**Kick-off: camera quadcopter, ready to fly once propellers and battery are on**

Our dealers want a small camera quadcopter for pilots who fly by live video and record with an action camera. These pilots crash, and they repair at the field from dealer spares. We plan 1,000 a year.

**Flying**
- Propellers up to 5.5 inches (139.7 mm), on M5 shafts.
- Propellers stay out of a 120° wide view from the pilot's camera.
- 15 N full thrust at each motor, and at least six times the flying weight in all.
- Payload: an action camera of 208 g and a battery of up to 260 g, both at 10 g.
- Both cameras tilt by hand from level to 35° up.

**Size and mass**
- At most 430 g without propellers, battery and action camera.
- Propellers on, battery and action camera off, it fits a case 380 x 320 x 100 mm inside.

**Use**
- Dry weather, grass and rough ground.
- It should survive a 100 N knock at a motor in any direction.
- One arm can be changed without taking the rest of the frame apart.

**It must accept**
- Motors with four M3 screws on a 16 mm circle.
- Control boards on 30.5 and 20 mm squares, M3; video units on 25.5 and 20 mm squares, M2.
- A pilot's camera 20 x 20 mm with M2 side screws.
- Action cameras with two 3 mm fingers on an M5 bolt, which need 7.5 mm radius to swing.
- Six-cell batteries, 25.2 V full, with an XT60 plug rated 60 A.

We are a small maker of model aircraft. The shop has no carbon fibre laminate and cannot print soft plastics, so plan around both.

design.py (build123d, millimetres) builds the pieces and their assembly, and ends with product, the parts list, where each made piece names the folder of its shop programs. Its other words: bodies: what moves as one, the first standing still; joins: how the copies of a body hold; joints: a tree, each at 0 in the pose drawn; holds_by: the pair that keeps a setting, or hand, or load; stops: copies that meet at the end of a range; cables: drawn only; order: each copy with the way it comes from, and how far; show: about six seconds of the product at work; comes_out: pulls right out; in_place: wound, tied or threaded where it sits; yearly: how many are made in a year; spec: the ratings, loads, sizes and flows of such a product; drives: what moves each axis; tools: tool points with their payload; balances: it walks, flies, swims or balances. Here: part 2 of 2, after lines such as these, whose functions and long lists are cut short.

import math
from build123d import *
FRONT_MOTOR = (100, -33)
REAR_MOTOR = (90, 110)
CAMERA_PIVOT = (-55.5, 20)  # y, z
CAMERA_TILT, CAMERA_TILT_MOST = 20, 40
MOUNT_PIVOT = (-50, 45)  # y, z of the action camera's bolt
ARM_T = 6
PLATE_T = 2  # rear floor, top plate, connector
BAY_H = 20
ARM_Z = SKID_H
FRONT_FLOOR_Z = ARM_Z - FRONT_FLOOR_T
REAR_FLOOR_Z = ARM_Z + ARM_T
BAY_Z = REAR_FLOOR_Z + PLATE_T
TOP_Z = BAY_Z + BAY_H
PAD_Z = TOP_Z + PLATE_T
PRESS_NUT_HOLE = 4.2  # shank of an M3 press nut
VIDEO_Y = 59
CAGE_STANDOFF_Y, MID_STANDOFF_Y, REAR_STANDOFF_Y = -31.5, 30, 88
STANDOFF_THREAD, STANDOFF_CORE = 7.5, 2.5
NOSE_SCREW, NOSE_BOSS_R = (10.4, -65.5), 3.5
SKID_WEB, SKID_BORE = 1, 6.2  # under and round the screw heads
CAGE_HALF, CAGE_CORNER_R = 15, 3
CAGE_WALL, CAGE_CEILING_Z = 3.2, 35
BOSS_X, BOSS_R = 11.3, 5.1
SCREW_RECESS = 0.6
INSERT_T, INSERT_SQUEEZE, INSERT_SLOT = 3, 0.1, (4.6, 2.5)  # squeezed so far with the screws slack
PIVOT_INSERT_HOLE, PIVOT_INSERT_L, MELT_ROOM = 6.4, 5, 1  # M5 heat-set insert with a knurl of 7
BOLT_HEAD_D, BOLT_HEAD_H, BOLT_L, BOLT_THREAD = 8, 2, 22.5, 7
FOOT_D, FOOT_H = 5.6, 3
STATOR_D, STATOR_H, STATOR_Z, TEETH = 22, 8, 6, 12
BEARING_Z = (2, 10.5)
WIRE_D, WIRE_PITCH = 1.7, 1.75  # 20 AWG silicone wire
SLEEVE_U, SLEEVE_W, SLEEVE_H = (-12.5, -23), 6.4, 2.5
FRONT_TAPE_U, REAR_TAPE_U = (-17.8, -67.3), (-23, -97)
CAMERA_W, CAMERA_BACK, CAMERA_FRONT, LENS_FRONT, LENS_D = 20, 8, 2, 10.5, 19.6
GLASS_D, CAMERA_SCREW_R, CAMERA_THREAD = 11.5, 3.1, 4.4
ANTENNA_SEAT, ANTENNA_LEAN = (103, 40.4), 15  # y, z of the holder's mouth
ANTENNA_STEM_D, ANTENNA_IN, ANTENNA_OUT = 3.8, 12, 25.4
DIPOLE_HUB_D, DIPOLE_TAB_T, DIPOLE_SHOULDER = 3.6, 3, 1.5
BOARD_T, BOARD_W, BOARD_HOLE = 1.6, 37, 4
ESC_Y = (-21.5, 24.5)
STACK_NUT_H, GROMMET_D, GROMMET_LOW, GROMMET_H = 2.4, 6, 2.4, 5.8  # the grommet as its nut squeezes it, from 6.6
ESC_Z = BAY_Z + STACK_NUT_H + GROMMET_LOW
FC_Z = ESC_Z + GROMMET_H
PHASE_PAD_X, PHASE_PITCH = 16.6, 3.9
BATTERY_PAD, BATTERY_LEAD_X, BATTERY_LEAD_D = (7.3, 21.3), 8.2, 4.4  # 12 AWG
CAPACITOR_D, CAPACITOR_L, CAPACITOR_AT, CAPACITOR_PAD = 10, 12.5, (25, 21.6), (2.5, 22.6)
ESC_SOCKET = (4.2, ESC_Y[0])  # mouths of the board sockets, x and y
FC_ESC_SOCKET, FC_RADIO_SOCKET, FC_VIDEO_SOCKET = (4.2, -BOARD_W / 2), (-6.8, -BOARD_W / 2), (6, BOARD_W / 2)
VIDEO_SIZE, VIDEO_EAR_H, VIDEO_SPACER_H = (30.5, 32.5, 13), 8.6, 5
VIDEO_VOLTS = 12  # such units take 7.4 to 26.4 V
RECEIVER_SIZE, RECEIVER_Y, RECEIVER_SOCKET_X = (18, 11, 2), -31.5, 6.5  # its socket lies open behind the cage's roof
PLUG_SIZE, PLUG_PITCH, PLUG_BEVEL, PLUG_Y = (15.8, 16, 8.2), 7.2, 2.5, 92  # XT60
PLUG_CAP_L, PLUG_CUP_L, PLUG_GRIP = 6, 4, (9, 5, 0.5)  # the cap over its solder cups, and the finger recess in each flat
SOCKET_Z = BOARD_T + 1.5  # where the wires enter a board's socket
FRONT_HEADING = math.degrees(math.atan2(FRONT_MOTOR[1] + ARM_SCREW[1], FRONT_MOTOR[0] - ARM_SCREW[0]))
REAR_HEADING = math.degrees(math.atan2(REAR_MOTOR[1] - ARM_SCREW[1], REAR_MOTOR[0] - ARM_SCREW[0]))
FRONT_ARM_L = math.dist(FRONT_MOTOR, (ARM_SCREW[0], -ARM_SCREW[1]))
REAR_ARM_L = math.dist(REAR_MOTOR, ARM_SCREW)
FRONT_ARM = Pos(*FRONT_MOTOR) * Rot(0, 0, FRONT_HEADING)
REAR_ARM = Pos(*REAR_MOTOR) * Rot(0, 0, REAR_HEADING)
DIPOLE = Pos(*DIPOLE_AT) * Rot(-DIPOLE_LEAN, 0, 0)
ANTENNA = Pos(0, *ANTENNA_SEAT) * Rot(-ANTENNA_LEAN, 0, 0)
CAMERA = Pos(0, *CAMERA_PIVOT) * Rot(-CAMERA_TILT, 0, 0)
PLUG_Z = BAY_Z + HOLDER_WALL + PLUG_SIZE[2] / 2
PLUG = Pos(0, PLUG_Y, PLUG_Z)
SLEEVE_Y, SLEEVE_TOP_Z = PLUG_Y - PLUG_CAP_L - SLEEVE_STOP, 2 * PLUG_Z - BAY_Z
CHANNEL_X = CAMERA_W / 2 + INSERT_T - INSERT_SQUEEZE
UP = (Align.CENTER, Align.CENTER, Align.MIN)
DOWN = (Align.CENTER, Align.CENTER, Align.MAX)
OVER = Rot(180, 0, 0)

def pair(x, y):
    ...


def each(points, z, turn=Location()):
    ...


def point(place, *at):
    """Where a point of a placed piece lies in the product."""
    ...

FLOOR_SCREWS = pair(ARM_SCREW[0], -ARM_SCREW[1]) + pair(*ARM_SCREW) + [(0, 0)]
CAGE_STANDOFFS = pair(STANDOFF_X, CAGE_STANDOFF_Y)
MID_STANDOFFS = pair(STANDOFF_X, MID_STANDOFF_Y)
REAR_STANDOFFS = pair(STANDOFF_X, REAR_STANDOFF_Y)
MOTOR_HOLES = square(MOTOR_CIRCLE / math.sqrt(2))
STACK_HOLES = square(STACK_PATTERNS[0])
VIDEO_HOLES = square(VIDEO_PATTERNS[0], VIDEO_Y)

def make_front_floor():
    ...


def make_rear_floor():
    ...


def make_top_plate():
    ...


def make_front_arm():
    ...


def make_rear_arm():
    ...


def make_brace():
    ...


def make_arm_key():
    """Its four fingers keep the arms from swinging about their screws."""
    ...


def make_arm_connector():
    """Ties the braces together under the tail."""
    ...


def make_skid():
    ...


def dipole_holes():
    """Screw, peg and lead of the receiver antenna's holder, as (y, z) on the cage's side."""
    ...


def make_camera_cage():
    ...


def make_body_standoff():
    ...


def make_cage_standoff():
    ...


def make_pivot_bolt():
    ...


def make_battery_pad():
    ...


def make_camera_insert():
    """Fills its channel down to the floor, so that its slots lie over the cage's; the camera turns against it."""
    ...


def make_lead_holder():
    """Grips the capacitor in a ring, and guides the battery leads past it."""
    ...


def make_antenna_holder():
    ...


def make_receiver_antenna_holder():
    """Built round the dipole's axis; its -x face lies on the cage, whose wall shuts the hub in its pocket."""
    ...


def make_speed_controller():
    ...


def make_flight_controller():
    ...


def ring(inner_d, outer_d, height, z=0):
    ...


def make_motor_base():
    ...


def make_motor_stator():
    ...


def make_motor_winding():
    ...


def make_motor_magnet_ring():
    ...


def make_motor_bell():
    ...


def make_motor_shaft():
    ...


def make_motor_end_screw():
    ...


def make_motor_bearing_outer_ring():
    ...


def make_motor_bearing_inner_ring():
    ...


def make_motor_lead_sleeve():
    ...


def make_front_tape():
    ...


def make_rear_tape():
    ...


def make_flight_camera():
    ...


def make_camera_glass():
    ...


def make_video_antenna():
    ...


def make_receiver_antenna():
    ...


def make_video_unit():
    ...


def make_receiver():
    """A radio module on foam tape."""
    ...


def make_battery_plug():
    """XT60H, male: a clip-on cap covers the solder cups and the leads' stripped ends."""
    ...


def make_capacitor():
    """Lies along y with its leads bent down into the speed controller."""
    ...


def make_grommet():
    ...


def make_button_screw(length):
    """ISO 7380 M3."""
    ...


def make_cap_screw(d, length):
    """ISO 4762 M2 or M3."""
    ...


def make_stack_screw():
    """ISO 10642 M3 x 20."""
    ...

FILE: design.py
def make_nut(d, flats, height, collar=0):
    with BuildPart() as nut:
        with BuildSketch():
            RegularPolygon(flats / 2, 6, major_radius=False)
        extrude(amount=height)
        if collar:
            Cylinder(0.45 * flats, height + collar, align=UP)
        Hole(d / 2)
    return nut.part


def make_press_nut():
    with BuildPart() as nut:
        Cylinder(3.15, 1.5, align=UP)
        Cylinder(PRESS_NUT_HOLE / 2, 0.9, align=DOWN)
        Hole(1.5)
    return nut.part


def make_heat_set_insert(d, hole, length):
    return ring(d, hole, length, -length)


# ---------------------------------------------------------------- the assembly

MOTORS = [Pos(side * x, y) * Rot(0, 0, 90 - side * (90 - heading))
          for (x, y), heading in ((FRONT_MOTOR, FRONT_HEADING), (REAR_MOTOR, REAR_HEADING)) for side in (1, -1)]
MOTOR_SEATS = [Pos(0, 0, REAR_FLOOR_Z) * place for place in MOTORS]
UNDER_ARMS = [Pos(0, 0, ARM_Z) * place for place in MOTORS]
SIDES = [Rot(0, 90, 0), Rot(0, -90, 0)]  # z turned to the right and to the left
VIDEO_Z = BAY_Z + VIDEO_SPACER_H


if __name__ == "__main__":
    front_arm, rear_arm, brace, skid = make_front_arm(), make_rear_arm(), make_brace(), make_skid()
    body_standoff, cage_standoff, camera_insert = make_body_standoff(), make_cage_standoff(), make_camera_insert()
    front_tape, rear_tape, grommet = make_front_tape(), make_rear_tape(), make_grommet()
    base, stator, winding, sleeve = make_motor_base(), make_motor_stator(), make_motor_winding(), make_motor_lead_sleeve()
    bell, magnet_ring, shaft, end_screw = make_motor_bell(), make_motor_magnet_ring(), make_motor_shaft(), make_motor_end_screw()
    outer_ring, inner_ring = make_motor_bearing_outer_ring(), make_motor_bearing_inner_ring()
    nose_screw, plate_screw, motor_screw, brace_screw = (make_button_screw(length) for length in (6, 8, 10, 16))
    arm_screw, camera_screw, video_screw = make_cap_screw(3, 12), make_cap_screw(2, 8), make_cap_screw(2, 18)
    stack_screw, stack_nut = make_stack_screw(), make_nut(3, 5.5, STACK_NUT_H)
    lock_nut, video_nut = make_nut(3, 5.5, STACK_NUT_H, 1.6), make_nut(2, 4, 1.6, 0.6)
    press_nut, nose_insert, video_spacer = make_press_nut(), make_heat_set_insert(3, 4, 4), make_nut(2, 4, VIDEO_SPACER_H)
    turned_over = Pos(0, 0, ARM_T) * OVER
    holder_screw = Pos(CAGE_HALF, *dipole_holes()[0]) * SIDES[0]
    assembly = Compound(children=[
        Pos(0, 0, FRONT_FLOOR_Z) * make_front_floor(),  # Front floor-1
        Pos(0, 0, REAR_FLOOR_Z) * make_rear_floor(),  # Rear floor-1
        Pos(0, 0, TOP_Z) * make_top_plate(),  # Top plate-1
        Pos(0, 0, ARM_Z) * make_arm_key(),  # Arm key-1
        UNDER_ARMS[0] * front_arm,  # Front arm-1
        UNDER_ARMS[1] * turned_over * front_arm,  # Front arm-2
        UNDER_ARMS[2] * rear_arm,  # Rear arm-1
        UNDER_ARMS[3] * turned_over * rear_arm,  # Rear arm-2
        Pos(0, 0, ARM_Z) * brace,  # Brace-1
        Pos(0, 0, REAR_FLOOR_Z) * Rot(0, 180, 0) * brace,  # Brace-2
        Pos(0, REAR_STANDOFF_Y, ARM_Z - PLATE_T) * make_arm_connector(),  # Arm connector-1
        *[place * skid for place in UNDER_ARMS],  # Skid
        make_camera_cage(),  # Camera cage-1
        *[place * body_standoff for place in each(MID_STANDOFFS + REAR_STANDOFFS, BAY_Z)],  # Body standoff
        *[place * cage_standoff for place in each(CAGE_STANDOFFS, ARM_Z)],  # Cage standoff
        Pos(-BOSS_X, *MOUNT_PIVOT) * SIDES[1] * make_pivot_bolt(),  # Pivot bolt-1
        Pos(0, 0, PAD_Z) * make_battery_pad(),  # Battery pad-1
        Pos(0, MID_STANDOFF_Y, BAY_Z) * make_lead_holder(),  # Lead holder-1
        make_antenna_holder(),  # Antenna holder-1
        DIPOLE * make_receiver_antenna_holder(),  # Receiver antenna holder-1
        *[Pos(x, *CAMERA_PIVOT) * Rot(90, 90, 0) * camera_insert for x in (CHANNEL_X - INSERT_T, -CHANNEL_X)],  # Camera insert
        Pos(0, 0, ESC_Z) * make_speed_controller(),  # Speed controller-1
        Pos(0, 0, FC_Z) * make_flight_controller(),  # Flight controller-1
        *[seat * base for seat in MOTOR_SEATS],  # Motor base
        *[seat * stator for seat in MOTOR_SEATS],  # Motor stator
        *[seat * winding for seat in MOTOR_SEATS],  # Motor winding
        *[seat * sleeve for seat in MOTOR_SEATS],  # Motor lead sleeve
        *[seat * bell for seat in MOTOR_SEATS],  # Motor bell
        *[seat * magnet_ring for seat in MOTOR_SEATS],  # Motor magnet ring
        *[seat * shaft for seat in MOTOR_SEATS],  # Motor shaft
        *[seat * end_screw for seat in MOTOR_SEATS],  # Motor end screw
        *[seat * Pos(0, 0, z) * outer_ring for seat in MOTOR_SEATS for z in BEARING_Z],  # Motor bearing outer ring
        *[seat * Pos(0, 0, z) * inner_ring for seat in MOTOR_SEATS for z in BEARING_Z],  # Motor bearing inner ring
        *[place * front_tape for place in UNDER_ARMS[:2]],  # Front tape
        *[place * rear_tape for place in UNDER_ARMS[2:]],  # Rear tape
        CAMERA * make_flight_camera(),  # Flight camera-1
        CAMERA * make_camera_glass(),  # Camera glass-1
        ANTENNA * make_video_antenna(),  # Video antenna-1
        DIPOLE * make_receiver_antenna(),  # Receiver antenna-1
        Pos(0, VIDEO_Y, VIDEO_Z) * make_video_unit(),  # Video unit-1
        Pos(0, RECEIVER_Y, ARM_Z) * make_receiver(),  # Receiver-1
        PLUG * make_battery_plug(),  # Battery plug-1
        Pos(0, *CAPACITOR_AT) * make_capacitor(),  # Capacitor-1
        *[place * grommet for z in (ESC_Z, FC_Z) for place in each(STACK_HOLES, z - GROMMET_LOW)],  # Grommet
        *[place * press_nut for place in each(FLOOR_SCREWS, FRONT_FLOOR_Z, OVER)],  # Press nut
        *[place * arm_screw for place in each(FLOOR_SCREWS, BAY_Z)],  # Arm screw
        *[place * plate_screw for place in each(CAGE_STANDOFFS + MID_STANDOFFS + REAR_STANDOFFS, PAD_Z)],  # Plate screw
        *[place * plate_screw for place in each(CAGE_STANDOFFS, FRONT_FLOOR_Z, OVER) + each(MID_STANDOFFS, REAR_FLOOR_Z, OVER)],  # Plate screw
        *[place * brace_screw for place in each(REAR_STANDOFFS, ARM_Z - PLATE_T, OVER)],  # Brace screw
        *[under * place * motor_screw for under in UNDER_ARMS for place in each(MOTOR_HOLES, -SKID_WEB, OVER)],  # Motor screw
        *[place * nose_screw for place in each(pair(*NOSE_SCREW), FRONT_FLOOR_Z, OVER)],  # Nose screw
        *[place * nose_insert for place in each(pair(*NOSE_SCREW), ARM_Z, OVER)],  # Nose insert
        Pos(BOSS_X, *MOUNT_PIVOT) * SIDES[0] * make_heat_set_insert(5, PIVOT_INSERT_HOLE, PIVOT_INSERT_L),  # Pivot insert-1
        holder_screw * make_heat_set_insert(2, 3, 3),  # Holder insert-1
        holder_screw * Pos(0, 0, DIPOLE_TAB_T) * make_cap_screw(2, 6),  # Holder screw-1
        *[CAMERA * side * Pos(x, 0, CAGE_HALF - SCREW_RECESS) * camera_screw for side in SIDES for x in (CAMERA_SCREW_R, -CAMERA_SCREW_R)],  # Camera screw
        *[place * stack_screw for place in each(STACK_HOLES, REAR_FLOOR_Z, OVER)],  # Stack screw
        *[place * stack_nut for place in each(STACK_HOLES, BAY_Z)],  # Stack nut
        *[place * lock_nut for place in each(STACK_HOLES, FC_Z - GROMMET_LOW + GROMMET_H)],  # Stack lock nut
        *[place * video_screw for place in each(VIDEO_HOLES, REAR_FLOOR_Z, OVER)],  # Video screw
        *[place * video_spacer for place in each(VIDEO_HOLES, BAY_Z)],  # Video spacer
        *[place * video_nut for place in each(VIDEO_HOLES, VIDEO_Z + VIDEO_EAR_H)],  # Video nut
    ])


# ---------------------------------------------------------------- cables

def cable(d, finish, *stations):
    """Stations are (place, direction), on the frame."""
    return {"d": d, "finish": finish, "through": [["frame", list(at), list(way)] for at, way in stations]}


def phase_wire(motor, k):
    """One of a motor's three wires: from its winding, through sleeve and tape, round the arm screw to its pad."""
    front, side = motor < 2, (1, -1)[motor % 2]
    arm_place, waist = (FRONT_ARM, 1) if front else (REAR_ARM, -1)
    tape_end, length = (FRONT_TAPE_U[1], FRONT_ARM_L) if front else (REAR_TAPE_U[1], REAR_ARM_L)
    v, low = waist * (k - 1) * WIRE_PITCH, REAR_FLOOR_Z + SLEEVE_H / 2
    on_arm = [((-7.4, v, REAR_FLOOR_Z + STATOR_Z - 1.2), (-0.4, 0, -0.9)),
              ((SLEEVE_U[0], v, low), (-1, 0, 0)),
              ((tape_end + 12, v, low), (-1, 0, 0)),
              ((tape_end, v + waist * 1.4, low + 1.1), (-1, waist * 0.3, 0.2)),
              ((-length, v + waist * 5.9, BAY_Z + 1.6), (-1, waist * 0.45, 0.15))]
    turn = Rot(arm_place.orientation)
    stations = [(point(arm_place, *at), point(turn, *way)) for at, way in on_arm]
    pad_y, pad_z = -waist * (2.5 - k) * PHASE_PITCH, ESC_Z + BOARD_T + WIRE_D / 2
    stations.append(((BOARD_W / 2 - 0.7, pad_y - waist * 0.5, pad_z), (-1, waist * 0.6, -0.1)))
    return cable(WIRE_D, "black rubber", *[((side * x, y, z), (side * a, b, c)) for (x, y, z), (a, b, c) in stations])


def battery_lead(side, finish):
    """From the top of its pad, through the lead holder and under the video unit to its cup. Plus is at +x on board and plug."""
    x, pin, back = side * BATTERY_LEAD_X, side * PLUG_PITCH / 2, (0, 1, 0)
    high, low = ESC_Z + BOARD_T + BATTERY_LEAD_D / 2, BAY_Z + BATTERY_LEAD_D / 2
    places = [(x, BATTERY_PAD[1], high), (x, ESC_Y[1], high), (x, VIDEO_HOLES[0][1] - 1, low), (pin, VIDEO_HOLES[2][1] + 1, low),
              (pin, PLUG_Y - PLUG_CAP_L, PLUG_Z), (pin, PLUG_Y - PLUG_CUP_L, PLUG_Z)]
    return cable(BATTERY_LEAD_D, finish, *[(at, back) for at in places])


def stack_wire(k, finish):
    x, low, high = ESC_SOCKET[0] + k - 3.5, ESC_Z + SOCKET_Z, FC_Z + SOCKET_Z
    return cable(0.8, finish, ((x, ESC_SOCKET[1], low), (0, -1, 0)), ((x, ESC_SOCKET[1] - 4, (low + high) / 2), (0, 0, 1)),
                 ((x, FC_ESC_SOCKET[1], high), (0, 1, 0)))


def radio_wire(k, finish):
    x = FC_RADIO_SOCKET[0] + k - 1.5
    return cable(0.8, finish, ((x, FC_RADIO_SOCKET[1], FC_Z + SOCKET_Z), (0, -1, 0)), ((x, RECEIVER_Y + 4.5, 20), (0, -0.1, -1)),
                 ((x, RECEIVER_Y + 3.5, ARM_Z + RECEIVER_SIZE[2]), (0, 0, -1)))


VIDEO_FRONT_Y, VIDEO_SOCKET_Z = VIDEO_Y - VIDEO_SIZE[1] / 2 + 0.8, VIDEO_Z + VIDEO_SIZE[2] - 3.5
COAX_Z = VIDEO_Z + VIDEO_SIZE[2] / 2
camera_cable = cable(2, "black rubber", ((-2, -34, 25), (-0.1, 1, 0.7)), ((-3, -18, TOP_Z - 3.2), (-0.1, 1, 0)),
                     ((-7, MID_STANDOFF_Y, TOP_Z - 3.5), (0, 1, -0.1)), ((-5.8, VIDEO_FRONT_Y, VIDEO_SOCKET_Z), (0, 1, -0.1)))
camera_cable["through"].insert(0, ["camera", point(CAMERA, 0, CAMERA_BACK - 0.8, 5), point(Rot(-CAMERA_TILT, 0, 0), 0, 1, 0)])


def dipole_lead():
    """Its loop behind the camera lets the cage lift off its standoffs while it stays plugged in."""
    y, z = dipole_holes()[2]
    left, down = (-1, 0, 0), (0, 0, -1)
    return cable(1.1, "black rubber", ((CAGE_HALF, y, z), left), ((CAGE_HALF - CAGE_WALL, y, z), left), ((-3, y + 1, z - 4), (-1, 0, -0.3)),
                 ((-9, y + 2, z - 10), down), ((-3, y + 2.5, z - 15), (1, 0, 0)), ((2, y + 3, z - 10), (0, 0, 1)),
                 ((4.3, y + 6.2, z - 6), (0.6, 1, 0)), ((RECEIVER_SOCKET_X, RECEIVER_Y, z - 10), down),
                 ((RECEIVER_SOCKET_X, RECEIVER_Y, ARM_Z + RECEIVER_SIZE[2] + 1.2), down))


# ---------------------------------------------------------------- the product

MOTOR = "brushless outrunner motor 2208, 1750 KV, 25.2 V 36 A, shaft M5"
TORQUE_PER_AMP, RATED_AMPS, PEAK_AMPS = 30 / math.pi / 1750, 22, 36
FLIGHT_CAMERA = "digital flight camera 20 x 20, 0.5 W"
ROTORS = ["front right rotor", "front left rotor", "rear right rotor", "rear left rotor"]  # as one sees them who faces the nose
ROTOR_TURNS = [1, -1, -1, 1]
PHENOLIC = {"material": "phenolic laminate", "finish": "#3d3e43 plastic"}
CARBON = {"material": "carbon fibre laminate", "finish": "#3d3e43 plastic"}
NYLON = "PA6-GF30"
HOLDER = {"material": "TPU", "finish": "black plastic"}
STANDOFF = {"material": "aluminium 7075-T6", "finish": "black anodised"}


def copies(name, *numbers):
    return [f"{name}-{n}" for n in numbers]


def several(name, count):
    return copies(name, *range(1, count + 1))


def thread(d, pitch, start, end, male=False):
    return {"male": male, "d": d, "pitch": pitch, "from": list(start), "to": list(end)}


def standoff_threads(length):
    return [thread(3, 0.5, (0, 0, 0), (0, 0, STANDOFF_THREAD)), thread(3, 0.5, (0, 0, length), (0, 0, length - STANDOFF_THREAD))]


def rotor_parts(n):
    return [f"Motor {part}-{n}" for part in ("bell", "magnet ring", "shaft", "end screw")] + copies("Motor bearing inner ring", 2 * n - 1, 2 * n)


def stator_parts(n):
    return [f"Motor {part}-{n}" for part in ("base", "stator", "winding", "lead sleeve")] + copies("Motor bearing outer ring", 2 * n - 1, 2 * n)


def put(names, way=None, travel=30):
    step = {"put": [names] if isinstance(names, str) else names}
    return step | {"from": list(way), "travel": travel} if way else step


def bolted(standoffs, screws):
    return [step for standoff, screw in zip(standoffs, screws) for step in (put(standoff, ABOVE), put(screw, BELOW))]


def motor_steps(n, *braces):
    return [put(stator_parts(n) + rotor_parts(n), ABOVE), *[put(brace, BELOW) for brace in braces],
            put(f"Skid-{n}", BELOW), put(copies("Motor screw", *range(4 * n - 3, 4 * n + 1)), BELOW)]


ABOVE, BELOW, RIGHT, LEFT, BEHIND = (0, 0, 1), (0, 0, -1), (1, 0, 0), (-1, 0, 0), (0, 1, 0)

product = {
    "name": "Camera quadcopter",
    "yearly": 1000,
    "pieces": {
        "Front floor": {"folder": "front_floor", **PHENOLIC},
        "Rear floor": {"folder": "rear_floor", **PHENOLIC},
        "Top plate": {"folder": "top_plate", **PHENOLIC},
        "Arm key": {"folder": "arm_key", **PHENOLIC},
        "Front arm": {"bought": "front arm, cut to drawing from 6 mm carbon fibre laminate", **CARBON, "grams": 12.8},
        "Rear arm": {"bought": "rear arm, cut to drawing from 6 mm carbon fibre laminate", **CARBON, "grams": 15.3},
        "Brace": {"folder": "brace", **PHENOLIC},
        "Arm connector": {"folder": "arm_connector", **PHENOLIC},
        "Skid": {"folder": "skid", "material": NYLON, "finish": "#34363c plastic"},
        "Camera cage": {"folder": "camera_cage", "material": NYLON, "finish": "#bfc1c4 plastic"},
        "Body standoff": {"folder": "body_standoff", **STANDOFF, "threads": standoff_threads(BAY_H)},
        "Cage standoff": {"folder": "cage_standoff", **STANDOFF, "threads": standoff_threads(TOP_Z - ARM_Z)},
        "Pivot bolt": {"folder": "pivot_bolt", "material": "titanium grade 2", "finish": "stainless steel",
                       "threads": [thread(5, 0.8, (0, 0, -BOLT_L), (0, 0, BOLT_THREAD - BOLT_L), male=True)]},
        "Battery pad": {"folder": "battery_pad", "material": "rubber", "finish": "#4a4d57 plastic"},
        "Camera insert": {"folder": "camera_insert", "material": "rubber", "finish": "black rubber"},
        "Lead holder": {"folder": "lead_holder", **HOLDER},
        "Antenna holder": {"folder": "antenna_holder", **HOLDER},
        "Receiver antenna holder": {"folder": "receiver_antenna_holder", **HOLDER},
        "Speed controller": {"folder": "speed_controller", "material": "FR4", "finish": "black plastic"},
        "Flight controller": {"folder": "flight_controller", "material": "FR4", "finish": "black plastic"},
        "Motor base": {"bought": MOTOR, "material": "aluminium 7075", "finish": "#565b69 paint", "grams": 2.5,
                       "threads": [thread(3, 0.5, (*at, 0), (*at, FOOT_H)) for at in MOTOR_HOLES]},
        "Motor stator": {"bought": MOTOR, "material": "silicon steel", "finish": "#1f7a66 paint", "grams": 9},
        "Motor winding": {"bought": MOTOR, "material": "copper", "finish": "copper", "grams": 5.5},
        "Motor lead sleeve": {"bought": MOTOR, "material": "rubber", "finish": "#38383c plastic", "grams": 0.1},
        "Motor bell": {"bought": MOTOR, "material": "aluminium 7075", "finish": "#626778 paint", "grams": 2.8},
        "Motor magnet ring": {"bought": MOTOR, "material": "neodymium magnets in a steel ring", "finish": "nickel", "grams": 9.3},
        "Motor shaft": {"bought": MOTOR, "material": "titanium", "finish": "stainless steel", "grams": 1.5},
        "Motor end screw": {"bought": MOTOR, "material": "steel", "finish": "blackened steel", "grams": 0.4},
        "Motor bearing outer ring": {"bought": MOTOR, "material": "bearing steel", "finish": "steel", "grams": 0.7},
        "Motor bearing inner ring": {"bought": MOTOR, "material": "bearing steel", "finish": "steel", "grams": 0.3},
        "Front tape": {"bought": "adhesive cloth tape 19 mm, 5 laps", "material": "fabric", "finish": "#2c2c30 fabric", "grams": 0.6},
        "Rear tape": {"bought": "adhesive cloth tape 19 mm, 7 laps", "material": "fabric", "finish": "#2c2c30 fabric", "grams": 0.9},
        "Flight camera": {"bought": FLIGHT_CAMERA, "material": "aluminium", "finish": "#35363b paint", "grams": 8,
                          "threads": [thread(2, 0.4, (side * CAMERA_W / 2, 0, z), (side * (CAMERA_W / 2 - CAMERA_THREAD), 0, z))
                                      for side in (1, -1) for z in (CAMERA_SCREW_R, -CAMERA_SCREW_R)]},
        "Camera glass": {"bought": FLIGHT_CAMERA, "material": "glass", "finish": "#07090b paint", "grams": 0.3},
        "Video antenna": {"bought": "video antenna 5.8 GHz with coaxial lead", "material": "ABS", "finish": "#34353b plastic", "grams": 3},
        "Receiver antenna": {"bought": "T dipole antenna 2.4 GHz with coaxial lead", "material": "PVC", "finish": "black plastic", "grams": 1},
        "Video unit": {"bought": f"digital video transmitter {VIDEO_VOLTS} V 10 W, holes 25.5", "material": "aluminium", "finish": "#46474c paint", "grams": 28},
        "Receiver": {"bought": "radio receiver module 2.4 GHz, 5 V 0.5 W", "material": "FR4", "finish": "black plastic", "grams": 0.8},
        "Battery plug": {"bought": "XT60H battery plug with insulating cap, male, 60 A", "material": "PA6", "finish": "black plastic", "grams": 4},
        "Capacitor": {"bought": "polymer electrolytic capacitor 470 uF 35 V, 10 x 12.5", "material": "aluminium", "finish": "#16202c plastic", "grams": 2},
        "Grommet": {"bought": "silicone stack grommet M3, 4 mm hole", "material": "silicone", "finish": "black rubber", "grams": 0.15},
        "Press nut": {"bought": "CLINCH M3"},
        # The screws of frame and motors are locked with medium threadlocker, which no join names
        "Arm screw": {"bought": "ISO4762 M3x12", "finish": "nickel"},
        "Plate screw": {"bought": "ISO7380 M3x8", "finish": "nickel"},
        "Brace screw": {"bought": "ISO7380 M3x16", "finish": "nickel"},
        "Motor screw": {"bought": "ISO7380 M3x10", "finish": "nickel"},
        "Nose screw": {"bought": "ISO7380 M3x6", "finish": "nickel"},
        "Nose insert": {"bought": "INSERT M3x4"},
        "Pivot insert": {"bought": "brass heat-set insert M5 x 5, knurl 7, for a hole of 6.4", "material": "brass", "finish": "brass", "grams": 0.6,
                         "threads": [thread(5, 0.8, (0, 0, 0), (0, 0, -PIVOT_INSERT_L))]},
        "Holder insert": {"bought": "INSERT M2x3"},
        "Holder screw": {"bought": "ISO4762 M2x6", "finish": "nickel"},
        "Camera screw": {"bought": "ISO4762 M2x8", "finish": "nickel"},
        "Stack screw": {"bought": "ISO10642 M3x20", "finish": "stainless steel"},
        "Stack nut": {"bought": "ISO4032 M3", "finish": "blackened steel"},
        "Stack lock nut": {"bought": "ISO10511 M3", "finish": "blackened steel"},
        "Video screw": {"bought": "ISO4762 M2x18", "finish": "nickel"},
        "Video spacer": {"bought": "hexagon standoff M2 x 5, tapped through, 4 across flats, nylon", "material": "PA6", "finish": "black plastic",
                         "grams": 0.06, "threads": [thread(2, 0.4, (0, 0, 0), (0, 0, VIDEO_SPACER_H))]},
        "Video nut": {"bought": "ISO10511 M2"},
    },
    "bodies": {
        "frame": ["Front floor-1"],
        **{rotor: rotor_parts(n) for n, rotor in enumerate(ROTORS, 1)},
        "camera": ["Flight camera-1", "Camera glass-1", *several("Camera screw", 4)],
        "bolt": ["Pivot bolt-1"],
    },
    "joins": [
        # Press nuts bite with a knurl and inserts are melted in; both are drawn plain
        *[[nut, "Front floor-1", "press"] for nut in several("Press nut", 5)],
        *[[insert, "Camera cage-1", "press"] for insert in ("Nose insert-1", "Nose insert-2", "Pivot insert-1", "Holder insert-1")],
        *[["Lead holder-1", held, "press"] for held in (*copies("Body standoff", 1, 2), "Capacitor-1")],
        *[["Antenna holder-1", held, "press"] for held in (*copies("Body standoff", 3, 4), "Video antenna-1")],
        ["Battery plug-1", "Antenna holder-1", "snap"],
        ["Capacitor-1", "Speed controller-1", "solder"],
        ["Receiver-1", "Front floor-1", "glue"],  # double-sided foam tape
        ["Battery pad-1", "Top plate-1", "glue"],  # the pad's own adhesive back
        *[[f"{end} tape-{n}", f"{end} arm-{n}", "glue"] for end in ("Front", "Rear") for n in (1, 2)],
    ],
    "joints": [
        *[{"name": rotor, "type": "hinge", "on": "frame", "moves": rotor, "at": point(seat, 0, 0, STATOR_Z), "axis": [0, 0, 1]}
          for rotor, seat in zip(ROTORS, MOTOR_SEATS)],
        {"name": "camera tilt", "type": "hinge", "on": "frame", "moves": "camera", "at": [0, *CAMERA_PIVOT], "axis": [-1, 0, 0],
         "range": [-CAMERA_TILT, CAMERA_TILT_MOST - CAMERA_TILT], "holds_by": ["Camera insert-1", "Flight camera-1"]},
        {"name": "action camera clamp", "type": "screw", "on": "frame", "moves": "bolt", "at": [0, *MOUNT_PIVOT], "axis": [1, 0, 0],
         "pitch": 0.8, "range": [-2250, 0], "comes_out": True},
    ],
    "stops": [{"joint": "camera tilt", "at": end, "between": ["Camera screw-1", "Camera cage-1"]} for end in (-CAMERA_TILT, CAMERA_TILT_MOST - CAMERA_TILT)],
    "drives": [{"joint": rotor, "by": [f"Motor stator-{n}", f"Motor magnet ring-{n}"], "speed": 180000, "brake": False,
                "rated": round(TORQUE_PER_AMP * RATED_AMPS, 3), "peak": round(TORQUE_PER_AMP * PEAK_AMPS, 3)}
               for n, rotor in enumerate(ROTORS, 1)],
    "tools": [{"on": "Camera cage-1", "at": [0, *MOUNT_PIVOT], "payload_kg": 0.208}],
    "balances": True,  # it flies, once propellers and battery are on
    # Rails. Battery: six lithium polymer cells (not fitted), 22.2 V, 25.2 V full, 60 A lasting and 144 A for seconds, through the
    #   XT60 plug and two 12 AWG leads to the speed controller and its capacitor.
    # Speed controller: four three-phase bridges of 40 V, 1.8 milliohm transistors, which lose 10 W in all at the rated 22 A and 28 W at
    #   the 36 A peak; three 20 AWG wires to each motor. At rated torque a propeller turns 23,000 rpm and its bridge is on two thirds of
    #   the time, so four motors at 22 A draw 58 A from the battery. The board makes 10 V for its gate drivers and 3.3 V for its
    #   processors, and reads the current across two shunts. It senses back-EMF and brakes electrically, so there are no encoders or brakes.
    # Flight controller: battery voltage behind a 2 A fuse, current reading and four motor signals by the eight-wire harness. It makes
    #   5 V, 0.5 A for the receiver (four wires), from that or from USB 3.3 V, 0.2 A for processor and gyro, and 12 V, 0.9 A for the video
    #   unit, which feeds the camera by its cable. The video unit's six wires and the camera's cable are drawn as one bundle each
    # Stop: the radio's arming switch and the signal-loss failsafe stop all bridges; the plug is the hard cut. The motors' supply has no fuse,
    #   as is usual on such craft; the flight controller reads volts and amperes, and warns the pilot of a low battery.
    "cables": [
        *[phase_wire(motor, k) for motor in range(4) for k in range(3)],
        battery_lead(1, "red rubber"), battery_lead(-1, "black rubber"),
        *[stack_wire(k, f"{colour} rubber") for k, colour in enumerate(("red", "black", "white", "white", "white", "white", "yellow", "blue"))],
        *[radio_wire(k, f"{colour} rubber") for k, colour in enumerate(("red", "black", "white", "yellow"))],
        camera_cable,
        cable(2, "black rubber", ((*FC_VIDEO_SOCKET, FC_Z + SOCKET_Z), (0, 1, 0)), ((7.4, MID_STANDOFF_Y, VIDEO_SOCKET_Z + 0.5), (0, 1, 0)),
              ((5.8, VIDEO_FRONT_Y, VIDEO_SOCKET_Z), (0, 1, 0))),
        cable(1.1, "black rubber", (point(ANTENNA, 0, 0, -ANTENNA_IN), point(Rot(-ANTENNA_LEAN, 0, 0), 0, 0, -1)),
              ((0, 95, SLEEVE_TOP_Z + 0.7), (0, -1, 0)), ((0, VIDEO_Y + VIDEO_SIZE[1] / 2 - 1, COAX_Z), (0, -1, 0))),
        dipole_lead(),
    ],
    "order": [
        put("Front floor-1"),
        put(several("Press nut", 5), BELOW),
        put("Arm key-1", ABOVE),
        put(several("Front arm", 2) + several("Rear arm", 2), ABOVE),
        {"group": "deck", "steps": [
            put("Rear floor-1"),
            put(several("Stack screw", 4), BELOW),
            put(several("Stack nut", 4), ABOVE),
            *bolted(several("Body standoff", 2), copies("Plate screw", 9, 10)),
            put(several("Video screw", 4), BELOW),
            put(several("Video spacer", 4), ABOVE),
        ]},
        put("@deck", ABOVE),
        put(several("Arm screw", 5), ABOVE),
        *motor_steps(1), *motor_steps(2), *motor_steps(3, "Brace-1"), *motor_steps(4, "Brace-2"),
        put("Arm connector-1", BELOW),
        *bolted(copies("Body standoff", 3, 4), several("Brace screw", 2)),
        *bolted(several("Cage standoff", 2), copies("Plate screw", 7, 8)),
        {"group": "power", "steps": [
            put("Speed controller-1"),
            put(several("Grommet", 4), ABOVE),
            put("Capacitor-1", ABOVE),
            put("Lead holder-1", BEHIND),
        ]},
        put("@power", ABOVE),
        {"group": "tail", "steps": [
            put("Antenna holder-1"),
            put("Battery plug-1", BEHIND),  # leads first
            put("Video antenna-1", point(Rot(-ANTENNA_LEAN, 0, 0), 0, 0, 1)),
        ]},
        put("@tail", ABOVE),  # the leads then pass the lead holder and are soldered to the top pads
        {"group": "control", "steps": [put("Flight controller-1"), put(copies("Grommet", 5, 6, 7, 8), ABOVE)]},
        put("@control", ABOVE),
        put(several("Stack lock nut", 4), ABOVE),
        put("Video unit-1", ABOVE),
        put(several("Video nut", 4), ABOVE),
        put("Receiver-1", ABOVE),
        {"group": "nose", "steps": [
            put("Camera cage-1"),
            put(several("Nose insert", 2), BELOW),
            put(["Pivot insert-1", "Holder insert-1"], RIGHT),
            put(several("Camera insert", 2), BELOW),
            put(["Flight camera-1", "Camera glass-1"], BEHIND, 45),
            put(copies("Camera screw", 1, 2), RIGHT),
            put(copies("Camera screw", 3, 4), LEFT),
            {"group": "dipole", "steps": [put("Receiver antenna holder-1"), put("Receiver antenna-1", LEFT)]},
            put("@dipole", RIGHT),
            put("Holder screw-1", RIGHT),
        ]},
        put("@nose", ABOVE, 60),  # the dipole's plug is then pressed straight down, between the cage's roof and the stack
        put(several("Nose screw", 2), BELOW),
        put("Top plate-1", ABOVE, 60),
        put(several("Plate screw", 6), ABOVE),
        put("Battery pad-1", ABOVE, 60),
        put("Pivot bolt-1", LEFT),
        {"put": several("Front tape", 2) + several("Rear tape", 2), "in_place": "wound"},
    ],
    "show": [
        {"move": {"camera tilt": -CAMERA_TILT}, "seconds": 0.8},
        {"move": {"camera tilt": CAMERA_TILT_MOST - CAMERA_TILT}, "seconds": 1.2},
        {"move": {rotor: 360 * way for rotor, way in zip(ROTORS, ROTOR_TURNS)}, "seconds": 1.2, "steady": True},
        {"move": {rotor: 2880 * way for rotor, way in zip(ROTORS, ROTOR_TURNS)}, "seconds": 2.8, "steady": True},
    ],
    "spec": {
        "grams": 397,
        "volts": 25.2,
        "loads": [
            *[{"on": f"Motor base-{n}", "newtons": 15, "way": [0, 0, 1]} for n in range(1, 5)],  # full thrust
            {"on": "Camera cage-1", "newtons": 20, "way": [0, 0, -1], "at": [0, *MOUNT_PIVOT]},  # a 208 g camera at 10 g
            {"on": "Top plate-1", "newtons": 26, "way": [0, 0, -1], "at": [0, 0, PAD_Z]},  # a battery of up to 260 g at 10 g
        ],
    },
}
